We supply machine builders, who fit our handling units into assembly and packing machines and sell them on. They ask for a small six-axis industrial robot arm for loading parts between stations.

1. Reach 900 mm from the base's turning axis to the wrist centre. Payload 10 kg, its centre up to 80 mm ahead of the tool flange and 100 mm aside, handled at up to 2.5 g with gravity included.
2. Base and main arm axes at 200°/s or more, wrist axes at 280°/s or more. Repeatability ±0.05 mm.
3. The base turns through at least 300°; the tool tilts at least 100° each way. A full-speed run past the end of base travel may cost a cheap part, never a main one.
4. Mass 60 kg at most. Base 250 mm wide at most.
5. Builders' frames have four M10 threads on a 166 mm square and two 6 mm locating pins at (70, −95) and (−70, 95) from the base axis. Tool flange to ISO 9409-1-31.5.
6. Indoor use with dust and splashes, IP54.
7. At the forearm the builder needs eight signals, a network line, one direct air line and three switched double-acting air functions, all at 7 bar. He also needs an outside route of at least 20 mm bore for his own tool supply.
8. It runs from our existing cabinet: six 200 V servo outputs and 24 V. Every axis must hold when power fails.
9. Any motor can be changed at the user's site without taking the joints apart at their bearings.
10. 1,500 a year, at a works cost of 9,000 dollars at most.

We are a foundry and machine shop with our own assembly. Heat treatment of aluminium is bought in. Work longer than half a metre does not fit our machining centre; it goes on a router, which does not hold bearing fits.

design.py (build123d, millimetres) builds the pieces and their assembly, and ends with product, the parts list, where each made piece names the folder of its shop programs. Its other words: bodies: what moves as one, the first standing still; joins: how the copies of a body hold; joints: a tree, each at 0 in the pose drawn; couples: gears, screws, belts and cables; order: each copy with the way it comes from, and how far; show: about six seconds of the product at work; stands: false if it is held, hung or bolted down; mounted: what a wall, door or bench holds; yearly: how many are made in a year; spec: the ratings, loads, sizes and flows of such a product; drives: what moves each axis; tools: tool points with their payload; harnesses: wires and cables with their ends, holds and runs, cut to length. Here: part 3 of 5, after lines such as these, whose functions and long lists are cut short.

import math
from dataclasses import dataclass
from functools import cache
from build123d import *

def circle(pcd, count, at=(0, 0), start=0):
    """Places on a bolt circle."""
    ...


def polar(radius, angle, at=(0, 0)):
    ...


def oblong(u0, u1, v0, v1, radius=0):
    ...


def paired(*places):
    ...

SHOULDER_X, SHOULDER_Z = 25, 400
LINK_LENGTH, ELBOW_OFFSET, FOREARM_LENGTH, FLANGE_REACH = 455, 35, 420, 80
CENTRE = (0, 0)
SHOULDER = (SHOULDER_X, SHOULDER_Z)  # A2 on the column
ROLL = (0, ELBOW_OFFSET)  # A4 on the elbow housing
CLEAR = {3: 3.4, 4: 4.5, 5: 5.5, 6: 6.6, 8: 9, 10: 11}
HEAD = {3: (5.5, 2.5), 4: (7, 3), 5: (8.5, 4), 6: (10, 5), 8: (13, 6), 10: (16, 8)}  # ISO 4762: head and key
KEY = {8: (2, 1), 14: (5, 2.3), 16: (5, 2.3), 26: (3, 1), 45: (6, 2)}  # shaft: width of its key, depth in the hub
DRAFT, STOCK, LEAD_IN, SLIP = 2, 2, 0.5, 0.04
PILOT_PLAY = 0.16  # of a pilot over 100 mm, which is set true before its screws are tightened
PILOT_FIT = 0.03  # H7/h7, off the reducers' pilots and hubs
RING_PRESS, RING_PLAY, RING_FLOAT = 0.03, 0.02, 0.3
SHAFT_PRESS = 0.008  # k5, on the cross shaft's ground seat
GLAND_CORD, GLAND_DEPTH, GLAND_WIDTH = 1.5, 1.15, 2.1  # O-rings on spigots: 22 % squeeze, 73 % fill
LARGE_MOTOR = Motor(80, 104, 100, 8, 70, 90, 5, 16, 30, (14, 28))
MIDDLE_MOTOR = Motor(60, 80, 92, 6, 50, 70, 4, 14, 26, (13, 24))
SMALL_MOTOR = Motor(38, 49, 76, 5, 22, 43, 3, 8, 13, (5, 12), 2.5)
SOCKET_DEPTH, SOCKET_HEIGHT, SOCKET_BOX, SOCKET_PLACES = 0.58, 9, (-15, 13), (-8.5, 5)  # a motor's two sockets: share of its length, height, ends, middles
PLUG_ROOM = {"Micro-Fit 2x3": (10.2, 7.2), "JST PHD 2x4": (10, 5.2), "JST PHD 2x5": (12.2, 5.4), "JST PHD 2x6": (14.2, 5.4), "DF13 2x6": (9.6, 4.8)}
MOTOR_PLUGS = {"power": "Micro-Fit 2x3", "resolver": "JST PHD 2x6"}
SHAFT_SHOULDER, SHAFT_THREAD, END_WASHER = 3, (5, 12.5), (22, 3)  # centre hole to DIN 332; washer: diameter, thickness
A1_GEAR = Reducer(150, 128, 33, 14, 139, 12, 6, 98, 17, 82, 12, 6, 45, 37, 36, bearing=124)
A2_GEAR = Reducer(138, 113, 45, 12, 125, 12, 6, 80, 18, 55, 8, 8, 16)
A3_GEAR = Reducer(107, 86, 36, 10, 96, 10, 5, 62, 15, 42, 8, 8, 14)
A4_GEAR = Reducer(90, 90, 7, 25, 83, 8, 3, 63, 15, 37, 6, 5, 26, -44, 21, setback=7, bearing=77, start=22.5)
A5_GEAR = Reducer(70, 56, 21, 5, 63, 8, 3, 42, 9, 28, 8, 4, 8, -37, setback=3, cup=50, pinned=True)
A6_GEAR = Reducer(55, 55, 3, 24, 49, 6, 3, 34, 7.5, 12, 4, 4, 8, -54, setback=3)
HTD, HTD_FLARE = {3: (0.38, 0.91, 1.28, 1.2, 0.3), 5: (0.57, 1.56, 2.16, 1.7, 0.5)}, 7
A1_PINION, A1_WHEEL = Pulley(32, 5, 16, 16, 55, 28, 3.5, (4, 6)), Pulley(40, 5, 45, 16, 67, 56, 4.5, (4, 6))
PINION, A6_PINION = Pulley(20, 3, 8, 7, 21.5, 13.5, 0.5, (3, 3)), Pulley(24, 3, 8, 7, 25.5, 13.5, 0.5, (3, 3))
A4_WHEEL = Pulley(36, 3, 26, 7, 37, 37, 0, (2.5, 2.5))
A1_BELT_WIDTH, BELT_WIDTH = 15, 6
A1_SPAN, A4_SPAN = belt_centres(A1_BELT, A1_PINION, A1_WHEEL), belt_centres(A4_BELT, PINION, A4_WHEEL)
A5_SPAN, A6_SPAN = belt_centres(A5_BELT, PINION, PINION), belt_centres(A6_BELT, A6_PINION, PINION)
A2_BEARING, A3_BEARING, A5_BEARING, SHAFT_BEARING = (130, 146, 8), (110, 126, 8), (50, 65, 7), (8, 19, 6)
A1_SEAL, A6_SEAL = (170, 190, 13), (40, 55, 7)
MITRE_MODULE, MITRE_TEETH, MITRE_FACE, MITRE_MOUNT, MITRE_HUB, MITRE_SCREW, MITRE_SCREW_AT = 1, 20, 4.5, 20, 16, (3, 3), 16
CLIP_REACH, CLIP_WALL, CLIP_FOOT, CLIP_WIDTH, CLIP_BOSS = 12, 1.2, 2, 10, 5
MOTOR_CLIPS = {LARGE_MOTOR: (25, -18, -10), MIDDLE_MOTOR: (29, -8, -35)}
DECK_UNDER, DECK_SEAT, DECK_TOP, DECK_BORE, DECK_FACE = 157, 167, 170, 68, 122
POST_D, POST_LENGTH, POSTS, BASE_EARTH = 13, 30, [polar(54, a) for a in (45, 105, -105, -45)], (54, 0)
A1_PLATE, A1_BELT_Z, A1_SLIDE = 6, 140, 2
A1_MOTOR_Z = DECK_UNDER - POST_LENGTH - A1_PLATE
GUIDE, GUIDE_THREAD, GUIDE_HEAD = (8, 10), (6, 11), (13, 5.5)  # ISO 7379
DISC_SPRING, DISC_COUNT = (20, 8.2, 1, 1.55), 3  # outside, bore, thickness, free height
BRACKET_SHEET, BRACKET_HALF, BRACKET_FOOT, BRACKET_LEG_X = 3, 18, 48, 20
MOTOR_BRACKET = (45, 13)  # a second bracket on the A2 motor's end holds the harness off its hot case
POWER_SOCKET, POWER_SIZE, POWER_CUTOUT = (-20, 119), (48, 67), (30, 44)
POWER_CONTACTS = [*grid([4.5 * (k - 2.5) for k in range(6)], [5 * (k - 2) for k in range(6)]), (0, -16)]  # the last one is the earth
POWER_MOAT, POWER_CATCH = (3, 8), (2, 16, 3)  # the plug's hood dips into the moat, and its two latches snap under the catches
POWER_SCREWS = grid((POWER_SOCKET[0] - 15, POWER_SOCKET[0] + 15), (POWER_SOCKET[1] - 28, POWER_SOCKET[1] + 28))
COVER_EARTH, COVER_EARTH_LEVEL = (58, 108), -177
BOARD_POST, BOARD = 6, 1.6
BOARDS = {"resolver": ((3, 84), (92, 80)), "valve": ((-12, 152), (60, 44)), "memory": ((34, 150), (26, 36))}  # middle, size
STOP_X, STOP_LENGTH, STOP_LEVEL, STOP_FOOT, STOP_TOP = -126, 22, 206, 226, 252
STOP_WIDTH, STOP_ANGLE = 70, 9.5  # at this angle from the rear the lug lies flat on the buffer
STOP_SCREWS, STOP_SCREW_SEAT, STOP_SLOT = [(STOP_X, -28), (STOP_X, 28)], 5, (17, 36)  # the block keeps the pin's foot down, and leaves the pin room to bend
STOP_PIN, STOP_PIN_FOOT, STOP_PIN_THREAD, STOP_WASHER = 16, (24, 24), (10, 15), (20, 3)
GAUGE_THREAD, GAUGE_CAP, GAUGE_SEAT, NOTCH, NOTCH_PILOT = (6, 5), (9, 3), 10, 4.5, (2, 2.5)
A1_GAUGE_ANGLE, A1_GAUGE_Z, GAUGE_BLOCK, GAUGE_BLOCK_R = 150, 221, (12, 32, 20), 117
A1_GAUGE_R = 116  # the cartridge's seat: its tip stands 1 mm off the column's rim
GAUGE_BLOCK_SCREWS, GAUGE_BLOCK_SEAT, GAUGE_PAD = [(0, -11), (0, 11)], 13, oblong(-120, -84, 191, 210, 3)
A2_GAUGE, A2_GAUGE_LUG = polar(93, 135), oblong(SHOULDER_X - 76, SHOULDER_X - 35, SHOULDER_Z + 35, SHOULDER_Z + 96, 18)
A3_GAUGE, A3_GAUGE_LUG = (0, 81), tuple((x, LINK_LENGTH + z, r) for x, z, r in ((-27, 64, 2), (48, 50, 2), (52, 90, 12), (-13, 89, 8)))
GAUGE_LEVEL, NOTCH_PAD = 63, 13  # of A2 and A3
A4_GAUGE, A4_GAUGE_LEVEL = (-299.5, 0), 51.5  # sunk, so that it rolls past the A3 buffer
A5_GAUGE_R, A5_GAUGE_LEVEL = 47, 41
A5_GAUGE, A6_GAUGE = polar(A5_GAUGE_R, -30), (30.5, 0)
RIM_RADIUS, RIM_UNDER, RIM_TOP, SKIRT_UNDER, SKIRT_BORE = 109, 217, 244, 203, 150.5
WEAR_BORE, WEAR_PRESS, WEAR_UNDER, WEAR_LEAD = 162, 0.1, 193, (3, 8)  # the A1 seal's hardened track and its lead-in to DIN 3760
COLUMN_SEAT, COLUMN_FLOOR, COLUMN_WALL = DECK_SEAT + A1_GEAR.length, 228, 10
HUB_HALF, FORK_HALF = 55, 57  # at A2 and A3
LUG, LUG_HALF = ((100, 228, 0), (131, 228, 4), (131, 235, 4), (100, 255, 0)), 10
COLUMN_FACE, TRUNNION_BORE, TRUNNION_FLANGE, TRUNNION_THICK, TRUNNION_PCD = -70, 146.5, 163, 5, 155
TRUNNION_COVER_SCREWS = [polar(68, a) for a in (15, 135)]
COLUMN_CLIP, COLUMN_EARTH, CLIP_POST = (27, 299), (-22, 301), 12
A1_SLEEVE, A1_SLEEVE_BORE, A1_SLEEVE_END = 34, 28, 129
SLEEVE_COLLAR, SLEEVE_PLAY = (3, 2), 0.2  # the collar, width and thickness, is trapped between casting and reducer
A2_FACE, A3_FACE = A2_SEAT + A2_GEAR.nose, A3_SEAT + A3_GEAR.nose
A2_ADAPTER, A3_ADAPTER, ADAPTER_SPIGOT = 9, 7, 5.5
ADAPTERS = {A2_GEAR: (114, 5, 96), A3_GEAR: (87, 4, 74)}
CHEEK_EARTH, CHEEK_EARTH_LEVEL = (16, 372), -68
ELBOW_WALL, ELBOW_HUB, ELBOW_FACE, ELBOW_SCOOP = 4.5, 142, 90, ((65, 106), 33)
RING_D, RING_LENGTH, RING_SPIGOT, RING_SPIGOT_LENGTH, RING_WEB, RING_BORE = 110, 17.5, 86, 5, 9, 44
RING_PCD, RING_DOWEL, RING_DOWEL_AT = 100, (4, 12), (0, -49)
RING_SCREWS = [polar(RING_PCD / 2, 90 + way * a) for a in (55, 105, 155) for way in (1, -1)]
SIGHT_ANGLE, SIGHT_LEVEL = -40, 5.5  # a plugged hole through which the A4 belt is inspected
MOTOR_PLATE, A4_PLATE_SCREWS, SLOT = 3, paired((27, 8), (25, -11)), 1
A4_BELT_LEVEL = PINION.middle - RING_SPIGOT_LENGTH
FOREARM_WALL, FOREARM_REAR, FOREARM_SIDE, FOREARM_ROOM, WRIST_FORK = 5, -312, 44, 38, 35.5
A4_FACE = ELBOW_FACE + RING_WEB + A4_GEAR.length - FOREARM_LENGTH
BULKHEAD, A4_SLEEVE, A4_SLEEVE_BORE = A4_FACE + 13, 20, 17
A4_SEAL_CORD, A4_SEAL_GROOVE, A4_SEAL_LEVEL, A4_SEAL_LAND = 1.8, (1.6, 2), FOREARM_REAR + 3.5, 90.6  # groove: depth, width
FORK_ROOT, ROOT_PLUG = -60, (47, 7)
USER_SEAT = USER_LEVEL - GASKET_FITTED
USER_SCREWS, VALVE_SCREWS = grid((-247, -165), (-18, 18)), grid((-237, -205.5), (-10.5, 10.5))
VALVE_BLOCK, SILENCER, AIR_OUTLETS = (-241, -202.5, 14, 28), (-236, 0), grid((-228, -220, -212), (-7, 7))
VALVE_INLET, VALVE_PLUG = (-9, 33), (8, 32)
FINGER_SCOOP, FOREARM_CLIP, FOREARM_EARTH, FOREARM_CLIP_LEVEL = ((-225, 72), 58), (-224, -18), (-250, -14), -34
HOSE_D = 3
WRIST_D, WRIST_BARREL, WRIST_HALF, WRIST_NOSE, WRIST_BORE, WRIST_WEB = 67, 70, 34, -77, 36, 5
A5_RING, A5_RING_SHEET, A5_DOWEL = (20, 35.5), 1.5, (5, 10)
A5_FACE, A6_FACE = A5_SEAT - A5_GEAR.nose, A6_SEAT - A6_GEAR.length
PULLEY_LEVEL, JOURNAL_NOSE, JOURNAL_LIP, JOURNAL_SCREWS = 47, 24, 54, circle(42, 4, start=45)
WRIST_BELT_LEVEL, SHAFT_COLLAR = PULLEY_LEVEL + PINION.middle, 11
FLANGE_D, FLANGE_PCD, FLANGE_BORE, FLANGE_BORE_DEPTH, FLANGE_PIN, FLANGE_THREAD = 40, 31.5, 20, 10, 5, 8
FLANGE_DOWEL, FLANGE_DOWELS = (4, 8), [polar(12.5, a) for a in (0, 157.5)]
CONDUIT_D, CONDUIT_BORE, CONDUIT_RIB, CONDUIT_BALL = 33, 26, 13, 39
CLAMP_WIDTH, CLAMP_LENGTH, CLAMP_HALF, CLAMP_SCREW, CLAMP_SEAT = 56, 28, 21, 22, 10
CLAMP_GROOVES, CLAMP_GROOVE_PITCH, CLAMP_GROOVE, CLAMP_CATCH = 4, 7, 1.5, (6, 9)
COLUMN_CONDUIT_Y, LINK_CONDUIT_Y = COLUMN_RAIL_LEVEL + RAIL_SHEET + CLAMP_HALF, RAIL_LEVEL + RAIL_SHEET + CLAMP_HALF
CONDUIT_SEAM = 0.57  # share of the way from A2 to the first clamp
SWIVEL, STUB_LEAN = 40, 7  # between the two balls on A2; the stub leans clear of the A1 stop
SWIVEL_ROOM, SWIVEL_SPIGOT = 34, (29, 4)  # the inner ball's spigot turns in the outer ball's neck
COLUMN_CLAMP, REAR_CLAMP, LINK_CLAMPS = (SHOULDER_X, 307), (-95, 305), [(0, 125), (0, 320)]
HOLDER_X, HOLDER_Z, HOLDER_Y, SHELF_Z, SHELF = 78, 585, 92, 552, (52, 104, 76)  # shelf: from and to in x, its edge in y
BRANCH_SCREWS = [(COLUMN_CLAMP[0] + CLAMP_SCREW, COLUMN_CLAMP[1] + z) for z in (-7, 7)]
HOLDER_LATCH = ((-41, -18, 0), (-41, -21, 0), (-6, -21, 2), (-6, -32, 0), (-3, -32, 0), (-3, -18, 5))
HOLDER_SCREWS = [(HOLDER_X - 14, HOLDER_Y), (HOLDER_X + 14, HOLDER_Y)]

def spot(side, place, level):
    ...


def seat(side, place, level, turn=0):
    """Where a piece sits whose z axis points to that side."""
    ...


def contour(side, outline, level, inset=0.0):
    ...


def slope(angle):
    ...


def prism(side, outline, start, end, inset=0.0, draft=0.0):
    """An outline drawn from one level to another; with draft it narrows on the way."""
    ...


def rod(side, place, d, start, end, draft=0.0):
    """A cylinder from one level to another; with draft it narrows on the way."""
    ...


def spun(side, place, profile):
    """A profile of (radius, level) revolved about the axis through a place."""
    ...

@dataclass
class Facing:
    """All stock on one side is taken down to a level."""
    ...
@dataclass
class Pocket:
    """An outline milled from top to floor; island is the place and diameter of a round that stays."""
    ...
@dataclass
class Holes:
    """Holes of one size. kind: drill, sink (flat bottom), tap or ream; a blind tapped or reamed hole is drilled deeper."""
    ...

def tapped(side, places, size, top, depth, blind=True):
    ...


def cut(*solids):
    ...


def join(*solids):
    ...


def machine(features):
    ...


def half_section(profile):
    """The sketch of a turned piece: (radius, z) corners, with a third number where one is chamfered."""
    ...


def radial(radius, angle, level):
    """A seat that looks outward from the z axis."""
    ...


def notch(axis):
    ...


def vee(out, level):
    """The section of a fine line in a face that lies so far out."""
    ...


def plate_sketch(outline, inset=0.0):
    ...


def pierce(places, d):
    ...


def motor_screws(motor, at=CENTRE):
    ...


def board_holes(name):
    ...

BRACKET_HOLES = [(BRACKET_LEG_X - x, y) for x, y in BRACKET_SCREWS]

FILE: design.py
STOP_HEIGHT = STOP_FOOT - STOP_LEVEL
STOP_BLOCK_CUTS = [
    Facing("-Z", 0),
    Pocket("-Z", oblong(-STOP_SLOT[0] / 2, STOP_SLOT[0] / 2, -STOP_SLOT[1] / 2, STOP_SLOT[1] / 2, 8), 0, STOP_SCREW_SEAT + 0.5),
    Holes("-Z", [(0, y) for x, y in STOP_SCREWS], CLEAR[6], 0, STOP_SCREW_SEAT),
    Facing("+Z", STOP_HEIGHT),
    Pocket("+Z", oblong(-STOP_SLOT[0] / 2, STOP_SLOT[0] / 2, -STOP_WIDTH, STOP_WIDTH, 8), STOP_HEIGHT, STOP_SCREW_SEAT),
]

def sawn(length, width, start, end):
    """A piece of flat bar, with 1 mm to face off each end."""
    with BuildPart() as blank:
        with BuildSketch(Plane.XY.offset(start - 1)):
            Rectangle(length, width)
        extrude(amount=end - start + 2)
    return blank.part


STOP_BLOCK_BAR, GAUGE_BLOCK_BAR = (STOP_LENGTH, STOP_WIDTH, 0, STOP_HEIGHT), (*GAUGE_BLOCK[:2], 0, GAUGE_BLOCK[2])


def make_stop_block():
    with BuildPart() as block:
        add(sawn(*STOP_BLOCK_BAR))
        machine(STOP_BLOCK_CUTS)
    return block.part


def buffer_half(x):
    """Where the lug's face lies when it meets the A1 buffer."""
    return round(-(STOP_X + x) * slope(STOP_ANGLE) - LUG_HALF / math.cos(math.radians(STOP_ANGLE)), 1)


A1_BUFFER = [(u * STOP_LENGTH / 2, v * buffer_half(u * STOP_LENGTH / 2), 3) for u, v in ((-1, -1), (1, -1), (1, 1), (-1, 1))]
A1_BUFFER_HEIGHT, A1_BUFFER_BORE = STOP_TOP - STOP_FOOT + 0.5, STOP_PIN - 0.6  # it grips the pin, and the washer squeezes it


def make_a1_buffer():
    with BuildPart() as buffer:
        with BuildSketch():
            add(plate_sketch(A1_BUFFER))
        extrude(amount=A1_BUFFER_HEIGHT, taper=0.5)
        cut(rod("+Z", CENTRE, A1_BUFFER_BORE, A1_BUFFER_HEIGHT, 0, -0.5))
    return buffer.part


GAUGE_BLOCK_CUTS = [
    Facing("-Z", 0),
    Facing("+Z", GAUGE_BLOCK[2]),
    Holes("+Z", GAUGE_BLOCK_SCREWS, CLEAR[4], GAUGE_BLOCK[2], 0),
    Holes("+Z", GAUGE_BLOCK_SCREWS, 8, GAUGE_BLOCK[2], GAUGE_BLOCK_SEAT, "sink"),
    Pocket("+X", oblong(-GAUGE_SEAT / 2, GAUGE_SEAT / 2, A1_GAUGE_Z - STOP_LEVEL - GAUGE_SEAT / 2, 2 * GAUGE_BLOCK[2], 3.5), GAUGE_BLOCK[0] / 2, A1_GAUGE_R - GAUGE_BLOCK_R),
    Holes("+X", [(0, A1_GAUGE_Z - STOP_LEVEL)], GAUGE_THREAD[0], A1_GAUGE_R - GAUGE_BLOCK_R, -GAUGE_BLOCK[0] / 2, "tap"),
]


def make_gauge_block():
    with BuildPart() as block:
        add(sawn(*GAUGE_BLOCK_BAR))
        machine(GAUGE_BLOCK_CUTS)
    return block.part


def make_board(name):
    with BuildPart() as board:
        with BuildSketch():
            Rectangle(*BOARDS[name][1])
            pierce(board_holes(name), 3.2)
        extrude(amount=BOARD)
    return board.part


def make_resolver_board():
    return make_board("resolver")


def make_valve_board():
    return make_board("valve")


def make_memory_board():
    return make_board("memory")


# ======== Turned pieces

def turned(profile, features=()):
    with BuildPart() as piece:
        revolve(half_section(profile), Axis.Z)
        machine(features)
    return piece.part


TRUNNION_R, TRUNNION_NECK, TRUNNION_END = (A2_BEARING[0] - RING_PLAY) / 2, COLUMN_FACE + HUB_HALF + RING_FLOAT, COLUMN_FACE + HUB_HALF - A2_BEARING[2]
TRUNNION = [(A2_BEARING[0] / 2 - 3, TRUNNION_END, 1), (TRUNNION_R, TRUNNION_END, LEAD_IN), (TRUNNION_R, TRUNNION_NECK),
            (A2_BEARING[0] / 2 + 2.5, TRUNNION_NECK), (A2_BEARING[0] / 2 + 2.5, -10), ((TRUNNION_BORE - PILOT_PLAY) / 2, -10, LEAD_IN), ((TRUNNION_BORE - PILOT_PLAY) / 2, 0),
            (TRUNNION_FLANGE / 2, 0), (TRUNNION_FLANGE / 2, TRUNNION_THICK, LEAD_IN), (A2_BEARING[0] / 2 - 3, TRUNNION_THICK, 1)]
TRUNNION_CUTS = [Holes("+Z", circle(TRUNNION_PCD, 6), CLEAR[4], TRUNNION_THICK, 0), tapped("+Z", TRUNNION_COVER_SCREWS, 4, TRUNNION_THICK, 10)]


def make_trunnion():
    return turned(TRUNNION, TRUNNION_CUTS)


WEAR_RING = [(WEAR_BORE / 2, 0), (A1_SEAL[0] / 2 - WEAR_LEAD[0], 0), (A1_SEAL[0] / 2, WEAR_LEAD[1]), (A1_SEAL[0] / 2, RIM_UNDER - WEAR_UNDER, 0.3),
             (WEAR_BORE / 2, RIM_UNDER - WEAR_UNDER, LEAD_IN)]


def make_wear_ring():
    return turned(WEAR_RING)


STOP_PIN_TOP = STOP_TOP - STOP_LEVEL
STOP_PIN_PROFILE = [(0, -STOP_PIN_FOOT[1]), ((STOP_PIN_FOOT[0] - SLIP) / 2, -STOP_PIN_FOOT[1], 1), ((STOP_PIN_FOOT[0] - SLIP) / 2, 0, 0.3), (STOP_PIN / 2, 0, LEAD_IN),
                    (STOP_PIN / 2, STOP_PIN_TOP, LEAD_IN), (0, STOP_PIN_TOP)]
STOP_PIN_CUTS = [Holes("+Z", [CENTRE], STOP_PIN_THREAD[0], STOP_PIN_TOP, STOP_PIN_TOP - STOP_PIN_THREAD[1], "tap", True, coarse=True)]


def make_stop_pin():
    return turned(STOP_PIN_PROFILE, STOP_PIN_CUTS)


def gland(r, face, inward):
    """The corners of an O-ring's counterbore in the mouth of a bore, from inside outward."""
    return [(r, face + inward * GLAND_WIDTH), (r + GLAND_DEPTH, face + inward * GLAND_WIDTH), (r + GLAND_DEPTH, face, 0.3)]


def case_bore(gear):
    return gear.gear + 2


def adapter_screws(gear):
    """Beside the motor's flanks, where a driver passes."""
    return paired(*[polar(ADAPTERS[gear][2] / 2, a) for a in (-20, 20)])


def adapter(motor, gear, thick):
    """Profile and holes of the plate that centres a motor on its reducer."""
    spigot, (d, screw, pcd) = (case_bore(gear) - SLIP) / 2, ADAPTERS[gear]
    return ([*gland(motor.pilot / 2, 0, 1), (d / 2, 0, LEAD_IN), (d / 2, thick, LEAD_IN), (spigot, thick),
             (spigot, thick + ADAPTER_SPIGOT, LEAD_IN), (motor.pilot / 2, thick + ADAPTER_SPIGOT, LEAD_IN)],
            [Holes("-Z", adapter_screws(gear), CLEAR[screw], 0, thick), tapped("-Z", motor_screws(motor), motor.screw, 0, thick, False)])


A2_ADAPTER_PROFILE, A2_ADAPTER_CUTS = adapter(LARGE_MOTOR, A2_GEAR, A2_ADAPTER)
A3_ADAPTER_PROFILE, A3_ADAPTER_CUTS = adapter(MIDDLE_MOTOR, A3_GEAR, A3_ADAPTER)


def make_a2_adapter():
    return turned(A2_ADAPTER_PROFILE, A2_ADAPTER_CUTS)


def make_a3_adapter():
    return turned(A3_ADAPTER_PROFILE, A3_ADAPTER_CUTS)


A4_RING = [(RING_BORE / 2, -RING_SPIGOT_LENGTH), ((RING_SPIGOT - SLIP) / 2, -RING_SPIGOT_LENGTH, LEAD_IN), ((RING_SPIGOT - SLIP) / 2, 0), (RING_D / 2, 0, LEAD_IN),
           (RING_D / 2, RING_LENGTH, LEAD_IN), (A4_GEAR.flange / 2, RING_LENGTH, LEAD_IN), (A4_GEAR.flange / 2, RING_WEB), (RING_BORE / 2, RING_WEB)]
RING_SCREW_SEAT = 6  # deep enough for the screws to back out under the forearm
A4_RING_CUTS = [
    Holes("+Z", RING_SCREWS, CLEAR[4], RING_LENGTH, 0),
    Holes("+Z", RING_SCREWS, 7.5, RING_LENGTH, RING_SCREW_SEAT, "sink"),
    Holes("+Z", [RING_DOWEL_AT], RING_DOWEL[0], RING_LENGTH, 0, "ream"),
    tapped("+Z", A4_GEAR.bolts, A4_GEAR.screw, RING_WEB, 6),
    tapped("+Z", A4_PLATE_SCREWS, 4, RING_WEB, RING_WEB + RING_SPIGOT_LENGTH, False),
    Pocket("+Z", oblong(-13, 13, 0, A4_SPAN + 12, 12.5), RING_WEB, -RING_SPIGOT_LENGTH - 0.5),
    Pocket("+Z", ((-18, 0, 6), (18, 0, 6), (12, 31, 6), (-12, 31, 6)), RING_WEB, -RING_SPIGOT_LENGTH - 0.5, -1),
]
SIGHT = radial(RING_D / 2, SIGHT_ANGLE, SIGHT_LEVEL)
SIGHT_THREAD, SIGHT_DEPTH = tapped("+Z", [CENTRE], 6, 0, 8.5, False), (RING_D - RING_BORE) / 2 + 1


def make_a4_ring():  # flange sealant closes its joint with the elbow housing, and is not drawn
    with BuildPart() as ring:
        revolve(half_section(A4_RING), Axis.Z)
        machine(A4_RING_CUTS)
        cut(SIGHT * SIGHT_THREAD.solids()[0])
        cut(SIGHT * rod("+Z", CENTRE, SIGHT_THREAD.drill, 0, -SIGHT_DEPTH))
    return ring.part


SHAFT_SEAT, JOURNAL_SCREW_SEAT = SHAFT_BEARING[1] / 2, PULLEY_LEVEL - 3.5
JOURNAL_R, JOURNAL_SHOULDER = (A5_BEARING[0] - RING_PLAY) / 2, FOREARM_SIDE + RING_FLOAT
WRIST_JOURNAL = [(SHAFT_SEAT, JOURNAL_NOSE, 0.3), ((WRIST_BORE - SLIP) / 2, JOURNAL_NOSE, LEAD_IN), ((WRIST_BORE - SLIP) / 2, WRIST_HALF),
                 (JOURNAL_R, WRIST_HALF, LEAD_IN), (JOURNAL_R, JOURNAL_SHOULDER), (JOURNAL_LIP / 2, JOURNAL_SHOULDER), (JOURNAL_LIP / 2, PULLEY_LEVEL, LEAD_IN),
                 (SHAFT_SEAT, PULLEY_LEVEL, 0.3), (SHAFT_SEAT, PULLEY_LEVEL - SHAFT_BEARING[2]), (SHAFT_SEAT - 1.5, PULLEY_LEVEL - SHAFT_BEARING[2]),
                 (SHAFT_SEAT - 1.5, JOURNAL_NOSE + SHAFT_BEARING[2]), (SHAFT_SEAT, JOURNAL_NOSE + SHAFT_BEARING[2])]
WRIST_JOURNAL_CUTS = [Holes("+Z", JOURNAL_SCREWS, CLEAR[3], PULLEY_LEVEL, WRIST_HALF), Holes("+Z", JOURNAL_SCREWS, 6, PULLEY_LEVEL, JOURNAL_SCREW_SEAT, "sink")]


def make_wrist_journal():
    return turned(WRIST_JOURNAL, WRIST_JOURNAL_CUTS)


SHAFT_R, SHAFT_TIP, SHAFT_END, KEY_LENGTH = SHAFT_BEARING[0] / 2, 9, PULLEY_LEVEL + PINION.length, 6
SHAFT_TIGHT = SHAFT_R + SHAFT_PRESS / 2
KEY_FLOOR, KEY_LEVELS = SHAFT_R - 1.2, (SHAFT_END - 4.5, MITRE_SCREW_AT)  # DIN 6885, 2 x 2: for the pulley and the mitre gear
CROSS_SHAFT = [(0, SHAFT_TIP), (SHAFT_R, SHAFT_TIP, LEAD_IN), (SHAFT_R, MITRE_MOUNT), (SHAFT_COLLAR / 2, MITRE_MOUNT), (SHAFT_COLLAR / 2, JOURNAL_NOSE),
               (SHAFT_TIGHT, JOURNAL_NOSE), (SHAFT_TIGHT, PULLEY_LEVEL), (SHAFT_R, PULLEY_LEVEL), (SHAFT_R, SHAFT_END, LEAD_IN), (0, SHAFT_END)]


def key_outline(level):
    return oblong(-1, 1, level - KEY_LENGTH / 2, level + KEY_LENGTH / 2, 1)


CROSS_SHAFT_CUTS = [Pocket("+X", key_outline(level), SHAFT_R + 1, KEY_FLOOR) for level in KEY_LEVELS]


def make_cross_shaft():
    return turned(CROSS_SHAFT, CROSS_SHAFT_CUTS)


FLANGE_LENGTH = FLANGE_REACH + A6_FACE
FLANGE_WEB = FLANGE_LENGTH - FLANGE_BORE_DEPTH
TOOL_FLANGE = [(0, 0), (A6_GEAR.hub / 2, 0), (A6_GEAR.hub / 2, -2, 0.3), (FLANGE_D / 2, -2, LEAD_IN), (FLANGE_D / 2, FLANGE_LENGTH, LEAD_IN),
               (FLANGE_BORE / 2, FLANGE_LENGTH, LEAD_IN), (FLANGE_BORE / 2, FLANGE_WEB), (0, FLANGE_WEB)]
TOOL_FLANGE_CUTS = [Holes("+Z", A6_GEAR.hub_bolts, CLEAR[A6_GEAR.hub_screw], FLANGE_WEB, 0),
                    tapped("+Z", circle(FLANGE_PCD, 8)[1:], 5, FLANGE_LENGTH, FLANGE_THREAD),
                    Holes("+Z", circle(FLANGE_PCD, 8)[:1], FLANGE_PIN, FLANGE_LENGTH, FLANGE_LENGTH - 6, "ream", True),
                    Holes("-Z", FLANGE_DOWELS, FLANGE_DOWEL[0], 0, FLANGE_DOWEL[1] / 2, "ream", True)]


def make_tool_flange():
    return turned(TOOL_FLANGE, TOOL_FLANGE_CUTS)


def sleeve_profile(d, bore, behind, ahead):
    """A cable sleeve, from the face of its reducer."""
    r, (width, thick) = (d - SLEEVE_PLAY) / 2, SLEEVE_COLLAR
    return [(bore / 2, -behind, 1), (r, -behind, 0.3), (r, 0), (d / 2 + width, 0), (d / 2 + width, thick), (r, thick), (r, ahead, 0.3), (bore / 2, ahead, 1)]


A1_SLEEVE_PROFILE = sleeve_profile(A1_SLEEVE, A1_SLEEVE_BORE, COLUMN_SEAT - A1_SLEEVE_END, COLUMN_FLOOR - COLUMN_SEAT + 1)
A4_SLEEVE_PROFILE = sleeve_profile(A4_SLEEVE, A4_SLEEVE_BORE, -A4_GEAR.shaft_end, BULKHEAD - A4_FACE + 3)


def make_a1_sleeve():
    return turned(A1_SLEEVE_PROFILE)


def make_a4_sleeve():
    return turned(A4_SLEEVE_PROFILE)


def tooth_sketch(pulley):
    """HTD teeth: round-bottomed grooves whose flanks flare into rounded tips."""
    line, root, depth, back, tip = HTD[pulley.pitch]
    bottom, flank = (pulley.radius - depth + root, 0), 90 + HTD_FLARE
    nose = math.degrees(math.asin((root + tip - bottom[0] * math.sin(math.radians(HTD_FLARE))) / (pulley.radius - tip))) + HTD_FLARE
    corner = polar(pulley.radius - tip, nose)
    side = [polar(root, flank, bottom), polar(tip, flank - 180, corner), polar(tip, (flank - 180 + nose) / 2, corner), polar(pulley.radius, nose)]
    with BuildSketch(mode=Mode.PRIVATE) as teeth:
        with BuildLine():
            for k in range(pulley.teeth):
                turn, step = 360 * k / pulley.teeth, 360 / pulley.teeth
                left, right = ([Vector(x, hand * y).rotate(Axis.Z, turn) for x, y in side] for hand in (1, -1))
                ThreePointArc(right[0], polar(pulley.radius - depth, turn), left[0])
                for points in (left, right):
                    Line(*points[:2])
                    ThreePointArc(*points[1:])
                ThreePointArc(left[3], polar(pulley.radius, turn + step / 2), polar(pulley.radius, turn + step - nose))
        make_face()
    return teeth.sketch


def set_screw_hole(pulley):
    """The key carries the torque; a set screw square to it, sunk below the teeth, holds the pulley on its shaft."""
    return tapped("+Y", [(0, pulley.middle)], pulley.set_screw[0], pulley.radius, pulley.radius - pulley.bore / 2 + 0.5, False)


def keyway(shaft, start, end, play=0.0):
    width, depth = KEY[shaft]
    return prism("+Z", oblong(shaft / 2 - 1, shaft / 2 + depth - play, -width / 2, width / 2), start, end)


def make_pulley(pulley):
    teeth = tooth_sketch(pulley)
    with BuildPart() as wheel:
        extrude(Pos(0, 0, pulley.start) * teeth, pulley.width, dir=(0, 0, 1))
        add([rod("+Z", CENTRE, pulley.rim, pulley.hub_length, pulley.start), rod("+Z", CENTRE, pulley.hub, 0, pulley.start)])
        cut(rod("+Z", CENTRE, pulley.bore, 0, pulley.length))
        cut(keyway(pulley.bore, 0, pulley.length))
        machine([set_screw_hole(pulley)])
    return wheel.part


def make_a1_pinion():
    return make_pulley(A1_PINION)


def make_a1_wheel():
    return make_pulley(A1_WHEEL)


def make_a4_wheel():
    return make_pulley(A4_WHEEL)


def make_wrist_pulley():
    return make_pulley(PINION)


def make_wrist_pinion():
    return make_pulley(A6_PINION)


# ======== Bought units. Motors and reducers: z points out of the flange or hub face

def motor_body(motor, start, end):
    """The eight-sided body, which leaves the flange screws free."""
    across = motor.pcd - HEAD[motor.screw][0] - 1.5
    with BuildSketch(Plane.XY.offset(start)) as section:
        Rectangle(motor.square, motor.square)
        Rectangle(across, across, rotation=45, mode=Mode.INTERSECT)
    extrude(section.sketch, end - start)


def motor_sockets(motor):
    """Mouths of the power and the resolver socket; both look to the rear."""
    return [Vector(x, (motor.square + SOCKET_HEIGHT) / 2, -round(SOCKET_DEPTH * motor.length)) for x in SOCKET_PLACES]


def motor_levels(motor):
    """Where the stator and the brake end."""
    return -round(0.62 * motor.length), -round(0.83 * motor.length)


def motor_clip(motor):
    radius, angle, run = MOTOR_CLIPS[motor]
    return polar(CLIP_REACH, run - 90, polar(radius, angle))


def motor_end_holes(motor):
    """For a harness clip, and on the large motor for the cable bracket."""
    bracket = [(MOTOR_BRACKET[0] + x, MOTOR_BRACKET[1] + y) for x, y in BRACKET_HOLES]
    return [motor_clip(motor), *bracket * (motor is LARGE_MOTOR)] if motor in MOTOR_CLIPS else []


def plug_room(plug, place, level):
    (u, v), (width, height) = place, PLUG_ROOM[plug]
    return prism("+Z", oblong(u - width / 2, u + width / 2, v - height / 2, v + height / 2), level, level + 6.5)


def make_stator(motor):
    end, mouths = motor_levels(motor)[0], motor_sockets(motor)
    with BuildPart() as stator:
        with BuildSketch():
            Rectangle(motor.square, motor.square)
            Circle(motor.corners / 2, mode=Mode.INTERSECT)
            pierce(motor_screws(motor), CLEAR[motor.screw])
        extrude(amount=-motor.ear)
        motor_body(motor, -motor.ear, end)
        revolve(half_section([(0, 0), (motor.pilot / 2, 0), (motor.pilot / 2, motor.pilot_length, LEAD_IN), (0, motor.pilot_length)]), Axis.Z)
        cut(rod("+Z", CENTRE, motor.pilot - 8, SHAFT_SHOULDER - 0.5, motor.shaft_length))
        join(prism("+Z", oblong(*SOCKET_BOX, motor.square / 2 - 1, motor.square / 2 + SOCKET_HEIGHT), mouths[0].Z, mouths[0].Z + 12))
        cut(*[plug_room(plug, (p.X, p.Y), p.Z) for plug, p in zip(MOTOR_PLUGS.values(), mouths)])
        cut(rod("+Z", CENTRE, motor.square / 2 + 1, -motor.ear, end), rod("+Z", CENTRE, motor.shaft + 2.1, 3, -motor.ear))
    return stator.part


def make_brake(motor):
    with BuildPart() as brake:
        motor_body(motor, *motor_levels(motor))
        cut(rod("+Z", CENTRE, motor.shaft + 0.1, 0, -motor.length))
    return brake.part


def make_resolver(motor):
    start, r = motor_levels(motor)[1], motor.square / 2 - 2 * (motor is not MIDDLE_MOTOR)
    room = motor.shaft / 2 + 0.5
    return turned([(0, -motor.length), (r, -motor.length, 1), (r, start), (room, start), (room, 3 - motor.length), (0, 3 - motor.length)],
                  [tapped("-Z", motor_end_holes(motor), 4, -motor.length, 8)] * (motor is not SMALL_MOTOR))


def make_rotor(motor):
    r, drum, end = motor.shaft / 2, motor.square / 4, motor_levels(motor)[0] + 2
    with BuildPart() as rotor:
        revolve(half_section([(0, 5 - motor.length), (r, 5 - motor.length), (r, end), (drum, end), (drum, -motor.ear - 2), (r + 1, -motor.ear - 2),
                              (r + 1, SHAFT_SHOULDER), (r, SHAFT_SHOULDER), (r, motor.shaft_length, LEAD_IN), (0, motor.shaft_length)]), Axis.Z)
        join(keyway(motor.shaft, *motor.key, 0.1))
        machine([tapped("+Z", [CENTRE], SHAFT_THREAD[0], motor.shaft_length, SHAFT_THREAD[1])] * (motor is not SMALL_MOTOR))
    return rotor.part


def race(gear):
    """Outer radius of a reducer's crossed roller bearing."""
    return gear.bearing / 2 or min((gear.hub + gear.pilot) / 4 + 1, gear.pcd / 2 - 4)


def gear_rim(gear):
    """Where the flexspline ends: clear of the case's back, or of the adapter's spigot."""
    return (ADAPTER_SPIGOT + 0.5 if gear in ADAPTERS else 4) - gear.length


def make_reducer_case(gear):
    ring, hole = case_bore(gear) / 2, gear.bore / 2 if gear.shaft_end > 0 else gear.shaft / 2 + 0.05
    flange, pilot = (gear.flange - PILOT_FIT) / 2, (gear.pilot - PILOT_FIT) / 2
    rear = [(ring, 3 - gear.length), (hole, 3 - gear.length), (hole, -gear.length)] if gear.shaft_end else gland(ring, -gear.length, 1)
    with BuildPart() as case:
        revolve(half_section([*rear, (flange, -gear.length, 0.3), (flange, -gear.nose), (pilot, -gear.nose), (pilot, -gear.setback),
                              (race(gear), -gear.setback), (race(gear), -gear.hub_thick), (ring, -gear.hub_thick)]), Axis.Z)
        machine([Holes("+Z", gear.bolts, CLEAR[gear.screw], -gear.nose, -gear.length)])
        if gear in ADAPTERS:
            machine([tapped("-Z", adapter_screws(gear), ADAPTERS[gear][1], -gear.length, 8)])
        if gear is A4_GEAR:
            notch("A4")
    return case.part


def make_output_bearing(gear):
    return turned([(gear.hub / 2 + 0.02, -gear.hub_thick), (race(gear), -gear.hub_thick), (race(gear), -gear.setback), (gear.hub / 2 + 0.02, -gear.setback)])


def make_flexspline(gear):
    hub, r, rim, hole = (gear.hub - PILOT_FIT) / 2, gear.gear / 2, gear_rim(gear), gear.shaft / 2 + 0.05 if gear.shaft_end > 0 else gear.bore / 2
    teeth, floor = rim + gear.gear / 5, -gear.hub_thick - 1.5 * bool(gear.cup)
    wall = [(r, teeth), (r, floor + 1), (hub, floor + 1)] if gear.cup else [(hub, teeth)]
    return turned([(hole, 0), (hole, floor), (r - 1, floor), (r - 1, rim), (r + 0.9, rim), (r + 0.9, teeth), *wall, (hub, 0, 0.3)],
                  [tapped("+Z", gear.hub_bolts, gear.hub_screw, 0, gear.hub_thick, False),
                   *[Holes("+Z", FLANGE_DOWELS, FLANGE_DOWEL[0], 0, -FLANGE_DOWEL[1] / 2 - 1)] * (gear is A6_GEAR),
                   *[Holes("+Z", gear.hub_dowels, A5_DOWEL[0], 0, WRIST_WEB - A5_DOWEL[1] - 1)] * gear.pinned])


def washer_level(motor):
    return motor.shaft_length + 1


def make_washer(bore, d, thick):
    return turned(oblong(bore / 2, d / 2, 0, thick, 0.2 * (thick > 1)))


def make_wave_generator(gear):
    rim = gear_rim(gear)
    with BuildPart() as wave:
        join(rod("+Z", CENTRE, gear.gear - 2.1, rim, rim + gear.gear / 5))
        if not gear.shaft_end:  # its keyed hub is clamped between the motor shaft's shoulder and an end washer
            motor, thick = (LARGE_MOTOR, A2_ADAPTER) if gear is A2_GEAR else (MIDDLE_MOTOR, A3_ADAPTER)
            face = -gear.length - thick
            join(rod("+Z", CENTRE, gear.shaft + 12, face + SHAFT_SHOULDER, face + washer_level(motor)))
            cut(rod("+Z", CENTRE, gear.shaft, face, 0), keyway(gear.shaft, face, 0))
        else:
            join(rod("+Z", CENTRE, gear.shaft, rim + 1, gear.shaft_end))
            back = -math.copysign(1, gear.shaft_end)
            if gear is A6_GEAR:  # its mitre gear is keyed, and backs on a shoulder
                join(prism("+X", key_outline(A6_FACE + MITRE_SCREW_AT), KEY_FLOOR, KEY_FLOOR + 2),
                     rod("+Z", CENTRE, SHAFT_COLLAR, A6_FACE + MITRE_MOUNT, -gear.length - 0.5))
            else:
                join(keyway(gear.shaft, gear.shaft_end + 2 * back, gear.shaft_end + (2 + 3 * KEY[gear.shaft][0]) * back, 0.1))
        if gear.bore:
            cut(rod("+Z", CENTRE, gear.bore, -100, 100))
    return wave.part


def make_o_ring(bore):
    with BuildPart() as ring:
        Torus((bore + GLAND_CORD) / 2, GLAND_CORD / 2)
    return ring.part


def make_x_ring():
    """Four lips round a square section."""
    half = A4_SEAL_CORD / 2
    lobe = [Vector(0.7, 0), Vector(1, 0.5), Vector(1, 0.8), Vector(0.8, 1), Vector(0.5, 1)]
    return turned([(A4_GEAR.flange / 2 + half * (1 + p.X), half * p.Y) for turn in range(0, 360, 90) for p in (q.rotate(Axis.Z, turn) for q in lobe)])


def make_belt(wheel, pinion, span, width):
    """The belt's back, round a wheel at the origin and a pinion at -x; its teeth are left out."""
    lean = math.degrees(math.asin((wheel.radius - pinion.radius) / span))
    with BuildPart() as belt:
        with BuildSketch():
            for grow, mode in ((HTD[wheel.pitch][3], Mode.ADD), (0, Mode.SUBTRACT)):
                big = [polar(wheel.radius + grow, a) for a in (-90 - lean, 0, 90 + lean)]
                small = [polar(pinion.radius + grow, a, (-span, 0)) for a in (90 + lean, 180, 270 - lean)]
                with BuildLine():
                    ThreePointArc(*big)
                    Line(big[2], small[0])
                    ThreePointArc(*small)
                    Line(small[2], big[0])
                make_face(mode=mode)
        extrude(amount=width / 2, both=True)
    return belt.part


def make_mitre_gear():
    """Straight mitre gear with its apex at the origin. The pair runs in a grease packing, which the journal closes in."""
    pitch_r, lean = MITRE_MODULE * MITRE_TEETH / 2, math.sqrt(0.5)
    toe = 1 - MITRE_FACE * lean / pitch_r
    flank = [(-1.4, 0.92), (-0.6, 0.88), (0, 0.73), (0.5, 0.54), (1, 0.3)]  # height over the pitch cone and half thickness, in modules

    def heel(height, across=0.0):
        return Vector(pitch_r + height * MITRE_MODULE * lean, across * MITRE_MODULE, pitch_r - height * MITRE_MODULE * lean)

    outline = [heel(h, t) for h, t in flank] + [heel(h, -t) for h, t in flank[::-1]]
    tooth = Solid.make_loft([Wire.make_polygon([p * share for p in outline]) for share in (0.995, toe + 0.005)], ruled=True)
    root = heel(-1.25)
    with BuildPart() as gear:
        revolve(half_section([(SHAFT_R, root.Z * toe), (root.X * toe, root.Z * toe), (root.X, root.Z), (MITRE_HUB / 2, root.Z + 1.5),
                              (MITRE_HUB / 2, MITRE_MOUNT), (SHAFT_R, MITRE_MOUNT)]), Axis.Z)
        with PolarLocations(0, MITRE_TEETH):
            add(tooth)
        cut(rod("+X", (0, MITRE_SCREW_AT), 3, 0, MITRE_HUB))
        cut(keyway(SHAFT_BEARING[0], 0, MITRE_MOUNT))
    return gear.part


def make_bearing_ring(bearing, outer):
    bore, outside, width = bearing
    split = bore / 2 + 0.16 * (outside - bore)
    seat_r, r, half = (outside / 2, split + 0.05, 1.02) if outer else (bore / 2, split, 1)
    balls = [(r, width / 2 - half), (r + 1, width / 2 - half), (r + 1, width / 2 + half), (r, width / 2 + half)]
    return turned([(seat_r, 0), (r, 0), *balls * (bearing is not SHAFT_BEARING), (r, width), (seat_r, width)])


def make_lip_seal(seal):
    shaft, outside, width = seal[0] / 2, seal[1] / 2, seal[2]
    wall = min(2, (outside - shaft) / 4)
    return turned([(shaft, 1), (shaft + wall, 1), (shaft + wall + 1, width - 2), (outside - wall, width - 2), (outside - wall, 0), (outside, 0, LEAD_IN),
                   (outside, width), (shaft + 1, width), (shaft, 2.5)])


def make_root_plug():
    r, height = ROOT_PLUG[0] / 2, ROOT_PLUG[1]
    return turned([(0, height - 2), (r - 2, height - 2), (r - 2, 0), (r, 0, LEAD_IN), (r, height), (0, height)])


def hexagon(across, start, end, mode=Mode.ADD):
    with BuildSketch(Plane.XY.offset(start)) as section:
        RegularPolygon(across / 2, 6, major_radius=False)
    extrude(section.sketch, end - start, mode=mode)


@cache
def make_screw(name):
    """ISO 4762 socket cap screw, or ISO 7380 button head."""
    size, length = map(int, name.split("M")[-1].split("x"))
    head, key = HEAD[size]
    high = 0.55 * size if "Button" in name else size
    crown = [(0.95 * size, 0), (0.95 * size, 0.1 * size), (0.75 * size, 0.35 * size), (0.42 * size, high)] if "Button" in name else [(head / 2, 0), (head / 2, high, size / 10)]
    with BuildPart() as screw:
        revolve(half_section([(0, -length), (size / 2, -length, size / 10), (size / 2, 0), *crown, (0, high)]), Axis.Z)
        hexagon(key * (0.8 if "Button" in name else 1), high, 0.45 * high, Mode.SUBTRACT)
    return screw.part


def make_set_screw(size, length):
    with BuildPart() as screw:
        revolve(half_section([(0, -length), (size / 2, -length, size / 8), (size / 2, 0), (0, 0)]), Axis.Z)
        hexagon(size / 2, 0, -0.4 * length, Mode.SUBTRACT)
    return screw.part


EARTH_NUT, EARTH_WASHER = (7, 3.2), (4.3, 9, 0.8)  # ISO 4032 and ISO 7089, M4


def make_nut():
    with BuildPart() as nut:
        hexagon(EARTH_NUT[0], 0, EARTH_NUT[1])
        Hole(2)
    return nut.part


def make_dowel(d, length):
    return turned([(0, 0), (d / 2, 0, d / 10), (d / 2, length, d / 10), (0, length)])


def make_key():
    with BuildPart() as key:
        join(prism("+X", key_outline(0), KEY_FLOOR, KEY_FLOOR + 2))
    return key.part


def standoff_threads(size, length):
    """Lengths of the stud and of the tapped hole."""
    return 1.5 * size, min(2 * size, length - 1)


@cache
def make_standoff(size, length):
    stud, hole = standoff_threads(size, length)
    with BuildPart() as post:
        hexagon(HEAD[size][0], 0, length)
        join(rod("+Z", CENTRE, size, 0, -stud))
        cut(rod("+Z", CENTRE, size, length, length - hole))
    return post.part


@cache
def make_spacer(length):
    return turned([(2.15, 0), (4.5, 0), (4.5, length), (2.15, length)])


def clip_middle(d):
    return Vector(CLIP_REACH, 0, d / 2 + CLIP_WALL)


@cache
def make_clip(d):
    """P-clip: its screw at the origin, the harness along y."""
    middle = clip_middle(d)
    with BuildPart() as clip:
        with BuildSketch(Plane.XZ):
            add(plate_sketch(oblong(-5, CLIP_REACH - 1, 0, CLIP_FOOT)))
            with Locations((middle.X, middle.Z)):
                Circle(middle.Z)
                Circle(d / 2, mode=Mode.SUBTRACT)
        extrude(amount=CLIP_WIDTH / 2, both=True)
        cut(rod("+Z", CENTRE, CLEAR[4], 0, CLIP_FOOT))
    return clip.part


# thread and its length, spanner size, barrel, height, mouth
FITTINGS = {"Round socket": (12, 10, 15, 15, 24, 11), "Probe socket": (12, 10, 15, 12, 13, 9), "User socket": (12, 10, 15, 15, 20, 11),
            "User network socket": (12, 10, 15, 15, 20, 11), "Network socket": (16, 10, 22, 0, 23, 0),
            "Air bulkhead": (10, 14, 11, 11, 12, 4), "Air outlet": (5, 3.5, 6, 7, 9, 4), "Silencer": (5, 3.5, 6, 6, 13, 0)}
FITTINGS["Signal socket"] = FITTINGS["Round socket"]
# The arm's harness plugs into a header behind each socket, whose pins have the numbers of the socket's poles; the spare ones at the end are its shell
HEADERS = {"Signal socket": "DF13 2x6", "User socket": "DF13 2x6", "User network socket": "JST PHD 2x4", "Network socket": "JST PHD 2x5"}


@cache
def make_fitting(name):
    thread, length, spanner, d, height, mouth = FITTINGS[name]
    with BuildPart() as fitting:
        hexagon(spanner, 0, 3)
        join(rod("+Z", CENTRE, thread, 0, -length))
        if d:
            revolve(half_section([(0, 3), (d / 2 - 0.8, 3), (d / 2 - 0.8, 0.6 * height), (d / 2, 0.6 * height), (d / 2, height, 0.4), (0, height)]), Axis.Z)
        else:
            join(prism("+Z", oblong(-12, 12, -12, 12, 2), 3, height))
            cut(prism("+Z", oblong(-6, 6, -4, 4), height - 14, height))
            cut(*[prism("+Z", [(hand * x, y, 0) for x, y in vee(12, -9)], 3, height) for hand in (1, -1)])  # the seam of its lid
        if mouth:
            cut(rod("+Z", CENTRE, mouth, 0.4 * height, height))
        if "Air" in name:
            cut(rod("+Z", CENTRE, 2.5, -length, height))
        if name in HEADERS:
            cut(plug_room(HEADERS[name], CENTRE, -length))
    return fitting.part


POWER_TAIL = 14

def make_power_socket():
    with BuildPart() as socket:
        with BuildSketch():
            RectangleRounded(*POWER_SIZE, 7)
        extrude(amount=12)
        with BuildSketch(Plane.XY.offset(12 - POWER_MOAT[1])):
            RectangleRounded(POWER_CUTOUT[0] + 2 * POWER_MOAT[0], POWER_CUTOUT[1] + 2, 3)
        extrude(amount=POWER_MOAT[1], mode=Mode.SUBTRACT)
        with BuildSketch(Plane.XY.offset(12 - POWER_MOAT[1])):
            Rectangle(POWER_CUTOUT[0] + 2 * (POWER_MOAT[0] + POWER_CATCH[0]), POWER_CATCH[1])
        extrude(amount=POWER_CATCH[2], mode=Mode.SUBTRACT)
        with BuildSketch(Plane.XY.offset(-POWER_TAIL)):
            RectangleRounded(POWER_CUTOUT[0] - 1, POWER_CUTOUT[1] - 1, 2)
        extrude(amount=POWER_TAIL + 17)
        with Locations((0, 0, 17)), Locations(*[(y, -z) for y, z in POWER_CONTACTS]):
            Hole(1, 5)
        places = [(y - POWER_SOCKET[0], z - POWER_SOCKET[1]) for y, z in POWER_SCREWS]
        machine([Holes("+Z", places, CLEAR[4], 12, 0), Holes("+Z", places, 8, 12, 6)])
    return socket.part


def make_valve_block():
    """Three 5/2 valves on a manifold, which four screws draw onto the port gasket."""
    start, end, half, height = VALVE_BLOCK
    y, z = VALVE_PLUG[0], VALVE_PLUG[1] - USER_SEAT
    with BuildPart() as block:
        join(prism("+Z", oblong(start, end, -half, half, 1), 0, -height))
        cut(*[prism("+Z", oblong(start, end - 8, seam - 0.3, seam + 0.3), -12, -height) for seam in (-half / 3, half / 3)])
        machine([tapped("+Z", VALVE_SCREWS, 3, 0, 7), Holes("+Z", [SILENCER, *AIR_OUTLETS], 2.5, 0, -8),
                 Holes("+X", [(VALVE_INLET[0], VALVE_INLET[1] - USER_SEAT)], HOSE_D, end, end - 6),
                 Pocket("+X", oblong(y - 5, y + 5, z - 2.4, z + 2.4), end, end - 5)])
    return block.part


def make_buffer(d, thick):
    return turned([(0, -6), (2, -6), (2, 0), (d / 2, 0), (d / 2, thick, 0.5), (0, thick)])


def make_shoulder_screw():
    (d, length), (size, thread), (head, high) = GUIDE, GUIDE_THREAD, GUIDE_HEAD
    with BuildPart() as screw:
        revolve(half_section([(0, -length - thread), (size / 2, -length - thread, 0.6), (size / 2, -length), ((d - SLIP) / 2, -length), ((d - SLIP) / 2, 0),
                              (head / 2, 0), (head / 2, high, 0.6), (0, high)]), Axis.Z)
        hexagon(4, high, 0.4 * high, Mode.SUBTRACT)
    return screw.part


def make_disc_springs():
    """The discs in series, as fitted: the first one's rim on the plate, the last one's bore under the screw's head."""
    outside, bore, thick, free = DISC_SPRING
    height = (GUIDE[1] - A1_PLATE) / DISC_COUNT
    with BuildPart() as pack:
        for k in range(DISC_COUNT):
            (low, high), land, z = ((outside / 2, bore / 2), (bore / 2, outside / 2))[k % 2], (0.4, -0.4)[k % 2], k * height
            revolve(half_section([(low, z), (low, z + thick), (high + land, z + height), (high, z + height), (high, z + height - thick), (low - land, z)]), Axis.Z)
    return pack.part


def make_motor_post():
    stud, hole = standoff_threads(GUIDE_THREAD[0], POST_LENGTH)
    r = GUIDE_THREAD[0] / 2
    with BuildPart() as post:
        revolve(half_section([(0, -stud), (r, -stud), (r, 0), (POST_D / 2, 0), (POST_D / 2, POST_LENGTH), (r, POST_LENGTH), (r, POST_LENGTH - hole), (0, POST_LENGTH - hole)]), Axis.Z)
        with Locations((0, 0, POST_LENGTH - 7)), GridLocations(0, 2 * POST_D - 2, 1, 2):  # spanner flats
            Box(POST_D, POST_D, 8, mode=Mode.SUBTRACT)
    return post.part


def make_gauge_cartridge():
    """With its cap on, and its pin drawn back by its spring."""
    (size, length), (cap, high) = GAUGE_THREAD, GAUGE_CAP
    with BuildPart() as cartridge:
        revolve(half_section([(0, -length - 1), (1, -length), (size / 2, -length, 0.5), (size / 2, 0), (cap / 2, 0), (cap / 2, high, 0.5), (0, high)]), Axis.Z)
        hexagon(3, high, high / 2, Mode.SUBTRACT)
    return cartridge.part


@cache
def make_clamp_half():
    with BuildPart() as half:
        with BuildSketch(Plane.XZ):
            add(plate_sketch(((-CLAMP_WIDTH / 2, 0.2, 0), (CLAMP_WIDTH / 2, 0.2, 0), (CLAMP_WIDTH / 2, CLAMP_HALF, 10), (-CLAMP_WIDTH / 2, CLAMP_HALF, 10))))
            add(plate_sketch(oblong(CLAMP_SCREW, CLAMP_WIDTH / 2 + CLAMP_CATCH[0], 0.2, CLAMP_CATCH[1], 3)))
            Circle(CONDUIT_D / 2, mode=Mode.SUBTRACT)
            with Locations((0, CLAMP_HALF)), GridLocations(CLAMP_GROOVE_PITCH, 0, CLAMP_GROOVES, 1):
                Rectangle(CLAMP_GROOVE, CLAMP_GROOVE, mode=Mode.SUBTRACT)
        extrude(amount=CLAMP_LENGTH / 2, both=True)
        machine([Holes("+Z", paired((CLAMP_SCREW, 0)), CLEAR[4], CLAMP_HALF, 0), Holes("+Z", paired((CLAMP_SCREW, 0)), 8, CLAMP_HALF, CLAMP_SEAT)])
    return half.part


def hose(path, d):
    return Solid.sweep(Face(Wire.make_circle(d / 2, Plane(path @ 0, z_dir=path % 0))), path)


def ribs(path, start, end):
    """The corrugations of a bend."""
    shares = [s / path.length for s in range(start, int(path.length) - end, CONDUIT_RIB)]
    return [Solid.make_cylinder(CONDUIT_D / 2 + 1.2, 8, Plane(path @ s - (path % s) * 4, z_dir=path % s)) for s in shares]


def swivel_room(place, centre, end):
    """The hollow of a swivel's ball, which rounds the turn into its full-bore neck."""
    with Locations(spot("+Y", place, centre)):
        Sphere(SWIVEL_ROOM / 2, rotation=(90, 0, 0), mode=Mode.SUBTRACT)
    cut(rod("+Y", place, CONDUIT_BORE - 0.5, centre, end))


def make_column_conduit():
    """The feed from behind the column and the stub from below, which meet in the inner ball of a swivel on A2."""
    x, z = COLUMN_CLAMP
    lean, block = Pos(x, 0, SHOULDER_Z) * Rot(STUB_LEAN, 0, 0), CLAMP_HALF + round((SHOULDER_Z - z) * slope(STUB_LEAN))
    path = Wire(contour("+Y", ((-114, REAR_CLAMP[1], 0), (8, REAR_CLAMP[1], 66), (*SHOULDER, 0)), 1).edges()[:-1])
    with BuildPart() as conduit:
        join(hose(path, CONDUIT_D).moved(Pos(0, -1, 0)))
        add([rib.moved(Pos(0, -1, 0)) for rib in ribs(path, 42, 22)])
        with Locations(spot("+Y", SHOULDER, 0)):
            Sphere(CONDUIT_BALL / 2, rotation=(90, 0, 0))
        join(lean * rod("+Z", CENTRE, CONDUIT_D - 1, RIM_UNDER + 2 - SHOULDER_Z, -5))
        join(prism("+Z", oblong(x - CLAMP_WIDTH / 2, x + CLAMP_WIDTH / 2, -CLAMP_HALF, block, 3), z - CLAMP_LENGTH / 2, z + CLAMP_LENGTH / 2))
        join(rod("+Y", SHOULDER, SWIVEL_SPIGOT[0], 5, SWIVEL / 2 + SWIVEL_SPIGOT[1]))
        swivel_room(SHOULDER, 0, SWIVEL)
        cut(hose(path, CONDUIT_BORE).moved(Pos(0, -1, 0)))
        cut(lean * rod("+Z", CENTRE, CONDUIT_BORE - 1, RIM_UNDER - SHOULDER_Z, -5))
        machine([Holes("+Y", BRANCH_SCREWS, CLEAR[4], block, -CLAMP_HALF), Holes("+Y", BRANCH_SCREWS, 8, block, CLAMP_SEAT)])
    return conduit.part


def make_link_conduit():
    """From the swivel's outer ball up the link arm, through a wear ball at A3, to the end holder."""
    y, ball_y, straight = LINK_CONDUIT_Y, COLUMN_CONDUIT_Y + SWIVEL + 0.2, (105, 340)
    foot = Edge.make_spline([(0, ball_y, 0), (0, ball_y - 1, 35), (0, y, straight[0])], [(0, 0, 1), (0, 0, 1)])
    neck = Edge.make_spline([(0, y, straight[1]), (-2, y, 410), (0, y, LINK_LENGTH), (17, y + 2, 505), (43, y + 3, 546), (68, y - 8, 575),
                             (HOLDER_X, HOLDER_Y + 14, HOLDER_Z)], [(0, 0, 1), (0, -1, 0)])
    path = Wire([foot, Edge.make_line(foot @ 1, neck @ 0), neck, Edge.make_line(neck @ 1, (HOLDER_X, HOLDER_Y - 14, HOLDER_Z))])
    with BuildPart() as conduit:
        join(hose(path, CONDUIT_D))
        add([rib for rib in ribs(neck, 16, 14) if abs(rib.center().Z - LINK_LENGTH) > 15])
        with Locations((0, ball_y, 0), (0, y, LINK_LENGTH)):
            Sphere(CONDUIT_BALL / 2, rotation=(90, 0, 0))
        join(rod("+Y", CENTRE, SWIVEL_ROOM, ball_y - 5, ball_y - SWIVEL / 2))
        swivel_room(CENTRE, ball_y, ball_y - SWIVEL)
        cut(hose(path, CONDUIT_BORE))
        cut(Plane(foot @ CONDUIT_SEAM, z_dir=foot % CONDUIT_SEAM) * spun("+Z", CENTRE, vee(CONDUIT_D / 2, 0)))
        cut(rod("+Y", CENTRE, SWIVEL_SPIGOT[0] + 0.2, ball_y - SWIVEL, ball_y - SWIVEL / 2 + SWIVEL_SPIGOT[1]))
    return conduit.part


def make_end_holder():
    foot = SHELF_Z - HOLDER_Z
    with BuildPart() as holder:
        with BuildSketch(Plane.XZ):
            add(plate_sketch(((-22, foot, 0), (22, foot, 0), (27, -15, 20), (27, 26, 16), (-27, 26, 22), (-27, -15, 20))))
            with Locations((28, 17)):
                Circle(8)
            Circle(CONDUIT_D / 2 + 0.1, mode=Mode.SUBTRACT)
        extrude(amount=CLAMP_LENGTH / 2 - 1, both=True)
        join(prism("-Y", HOLDER_LATCH, 2 - CLAMP_LENGTH / 2, -2 - CLAMP_LENGTH / 2))
        machine([tapped("-Z", [(x - HOLDER_X, 0) for x, y in HOLDER_SCREWS], 4, foot, 9)])
    return holder.part


# ======== Places

HOME = Location()
LINK = Pos(SHOULDER_X, 0, SHOULDER_Z)
HOUSING = LINK * Pos(0, 0, LINK_LENGTH)
RING = HOUSING * seat("+X", ROLL, ELBOW_FACE)
WRIST = HOUSING * Pos(FOREARM_LENGTH, 0, ELBOW_OFFSET)
JOURNAL = WRIST * seat("-Y", CENTRE, 0)
CROSS = JOURNAL * Rot(0, 0, 180 / MITRE_TEETH)
NOSE = WRIST * seat("-Z", CENTRE, 0)
STOP = Pos(STOP_X, 0, STOP_LEVEL)
GEARS = {"A1": (A1_GEAR, seat("-Z", CENTRE, DECK_SEAT)), "A2": (A2_GEAR, LINK * seat("+Y", CENTRE, A2_FACE, -90)),
         "A3": (A3_GEAR, HOUSING * seat("+Y", CENTRE, A3_FACE)), "A4": (A4_GEAR, WRIST * seat("+X", CENTRE, A4_FACE)),
         "A5": (A5_GEAR, WRIST * seat("-Y", CENTRE, A5_FACE)), "A6": (A6_GEAR, WRIST * seat("-Z", CENTRE, A6_FACE))}
MOTORS = {"A1": (LARGE_MOTOR, seat("+Z", (-A1_SPAN, 0), A1_MOTOR_Z, -90)),
          "A2": (LARGE_MOTOR, GEARS["A2"][1] * Pos(0, 0, -A2_GEAR.length - A2_ADAPTER)),
          "A3": (MIDDLE_MOTOR, GEARS["A3"][1] * Pos(0, 0, -A3_GEAR.length - A3_ADAPTER)),
          "A4": (SMALL_MOTOR, RING * seat("+Z", (0, A4_SPAN), -RING_SPIGOT_LENGTH - MOTOR_PLATE, 90)),
          "A5": (SMALL_MOTOR, WRIST * seat("+Y", (-A5_SPAN, 0), FOREARM_SIDE)),
          "A6": (SMALL_MOTOR, WRIST * seat("-Y", (-A6_SPAN, 0), -FOREARM_SIDE, 180))}
ON_SHAFT, FLANGE_OUT = Pos(0, 0, MOTOR_PLATE), seat("-Z", CENTRE, MOTOR_PLATE + 2 * PINION.middle)
ON_GEAR = seat("+X", (0, MITRE_SCREW_AT), KEY_FLOOR + 2 + MITRE_SCREW[1])
PULLEYS = {"A1 pinion-1": (A1_PINION, MOTORS["A1"][1] * Pos(0, 0, A1_PLATE)), "A1 wheel-1": (A1_WHEEL, seat("-Z", CENTRE, A1_BELT_Z + A1_WHEEL.middle)),
           "A4 wheel-1": (A4_WHEEL, RING * seat("-Z", CENTRE, A4_BELT_LEVEL - BELT_WIDTH / 2 + A4_WHEEL.length)),
           **{f"Wrist pulley-{k}": (PINION, place) for k, place in enumerate(
               [MOTORS["A4"][1] * ON_SHAFT, MOTORS["A5"][1] * FLANGE_OUT, WRIST * seat("+Y", CENTRE, PULLEY_LEVEL), CROSS * Pos(0, 0, PULLEY_LEVEL)], 1)},
           "Wrist pinion-1": (A6_PINION, MOTORS["A6"][1] * FLANGE_OUT)}
GAUGES = [radial(A1_GAUGE_R, A1_GAUGE_ANGLE, A1_GAUGE_Z), LINK * seat("+Y", A2_GAUGE, GAUGE_LEVEL), HOUSING * seat("+Y", A3_GAUGE, GAUGE_LEVEL),
          WRIST * seat("+Z", A4_GAUGE, A4_GAUGE_LEVEL), WRIST * seat("+Y", A5_GAUGE, A5_GAUGE_LEVEL)]
BRACKETS = [seat("-Z", (BRACKET_LEG_X, 0), A1_MOTOR_Z, 180), MOTORS["A2"][1] * Pos(*MOTOR_BRACKET, -LARGE_MOTOR.length - BRACKET_SHEET)]
# toothed ring terminals on machined faces that are masked from the paint; each wire leaves along x
EARTHS = {"base": seat("-Z", BASE_EARTH, DECK_UNDER, -95), "column": seat("-Y", COLUMN_EARTH, COLUMN_FACE, -90),
          "cheek": LINK * seat("-Y", CHEEK_EARTH, CHEEK_EARTH_LEVEL, -125), "forearm": WRIST * seat("+Y", FOREARM_EARTH, FOREARM_CLIP_LEVEL, 135),
          "cover": seat("+X", COVER_EARTH, COVER_EARTH_LEVEL, 165)}
SET_SCREWS = {name: place * seat("+Y", (0, pulley.middle), pulley.bore / 2 + pulley.set_screw[1]) for name, (pulley, place) in PULLEYS.items()}
END_WASHERS = {axis: MOTORS[axis][1] * Pos(0, 0, washer_level(MOTORS[axis][0])) for axis in ("A2", "A3")}
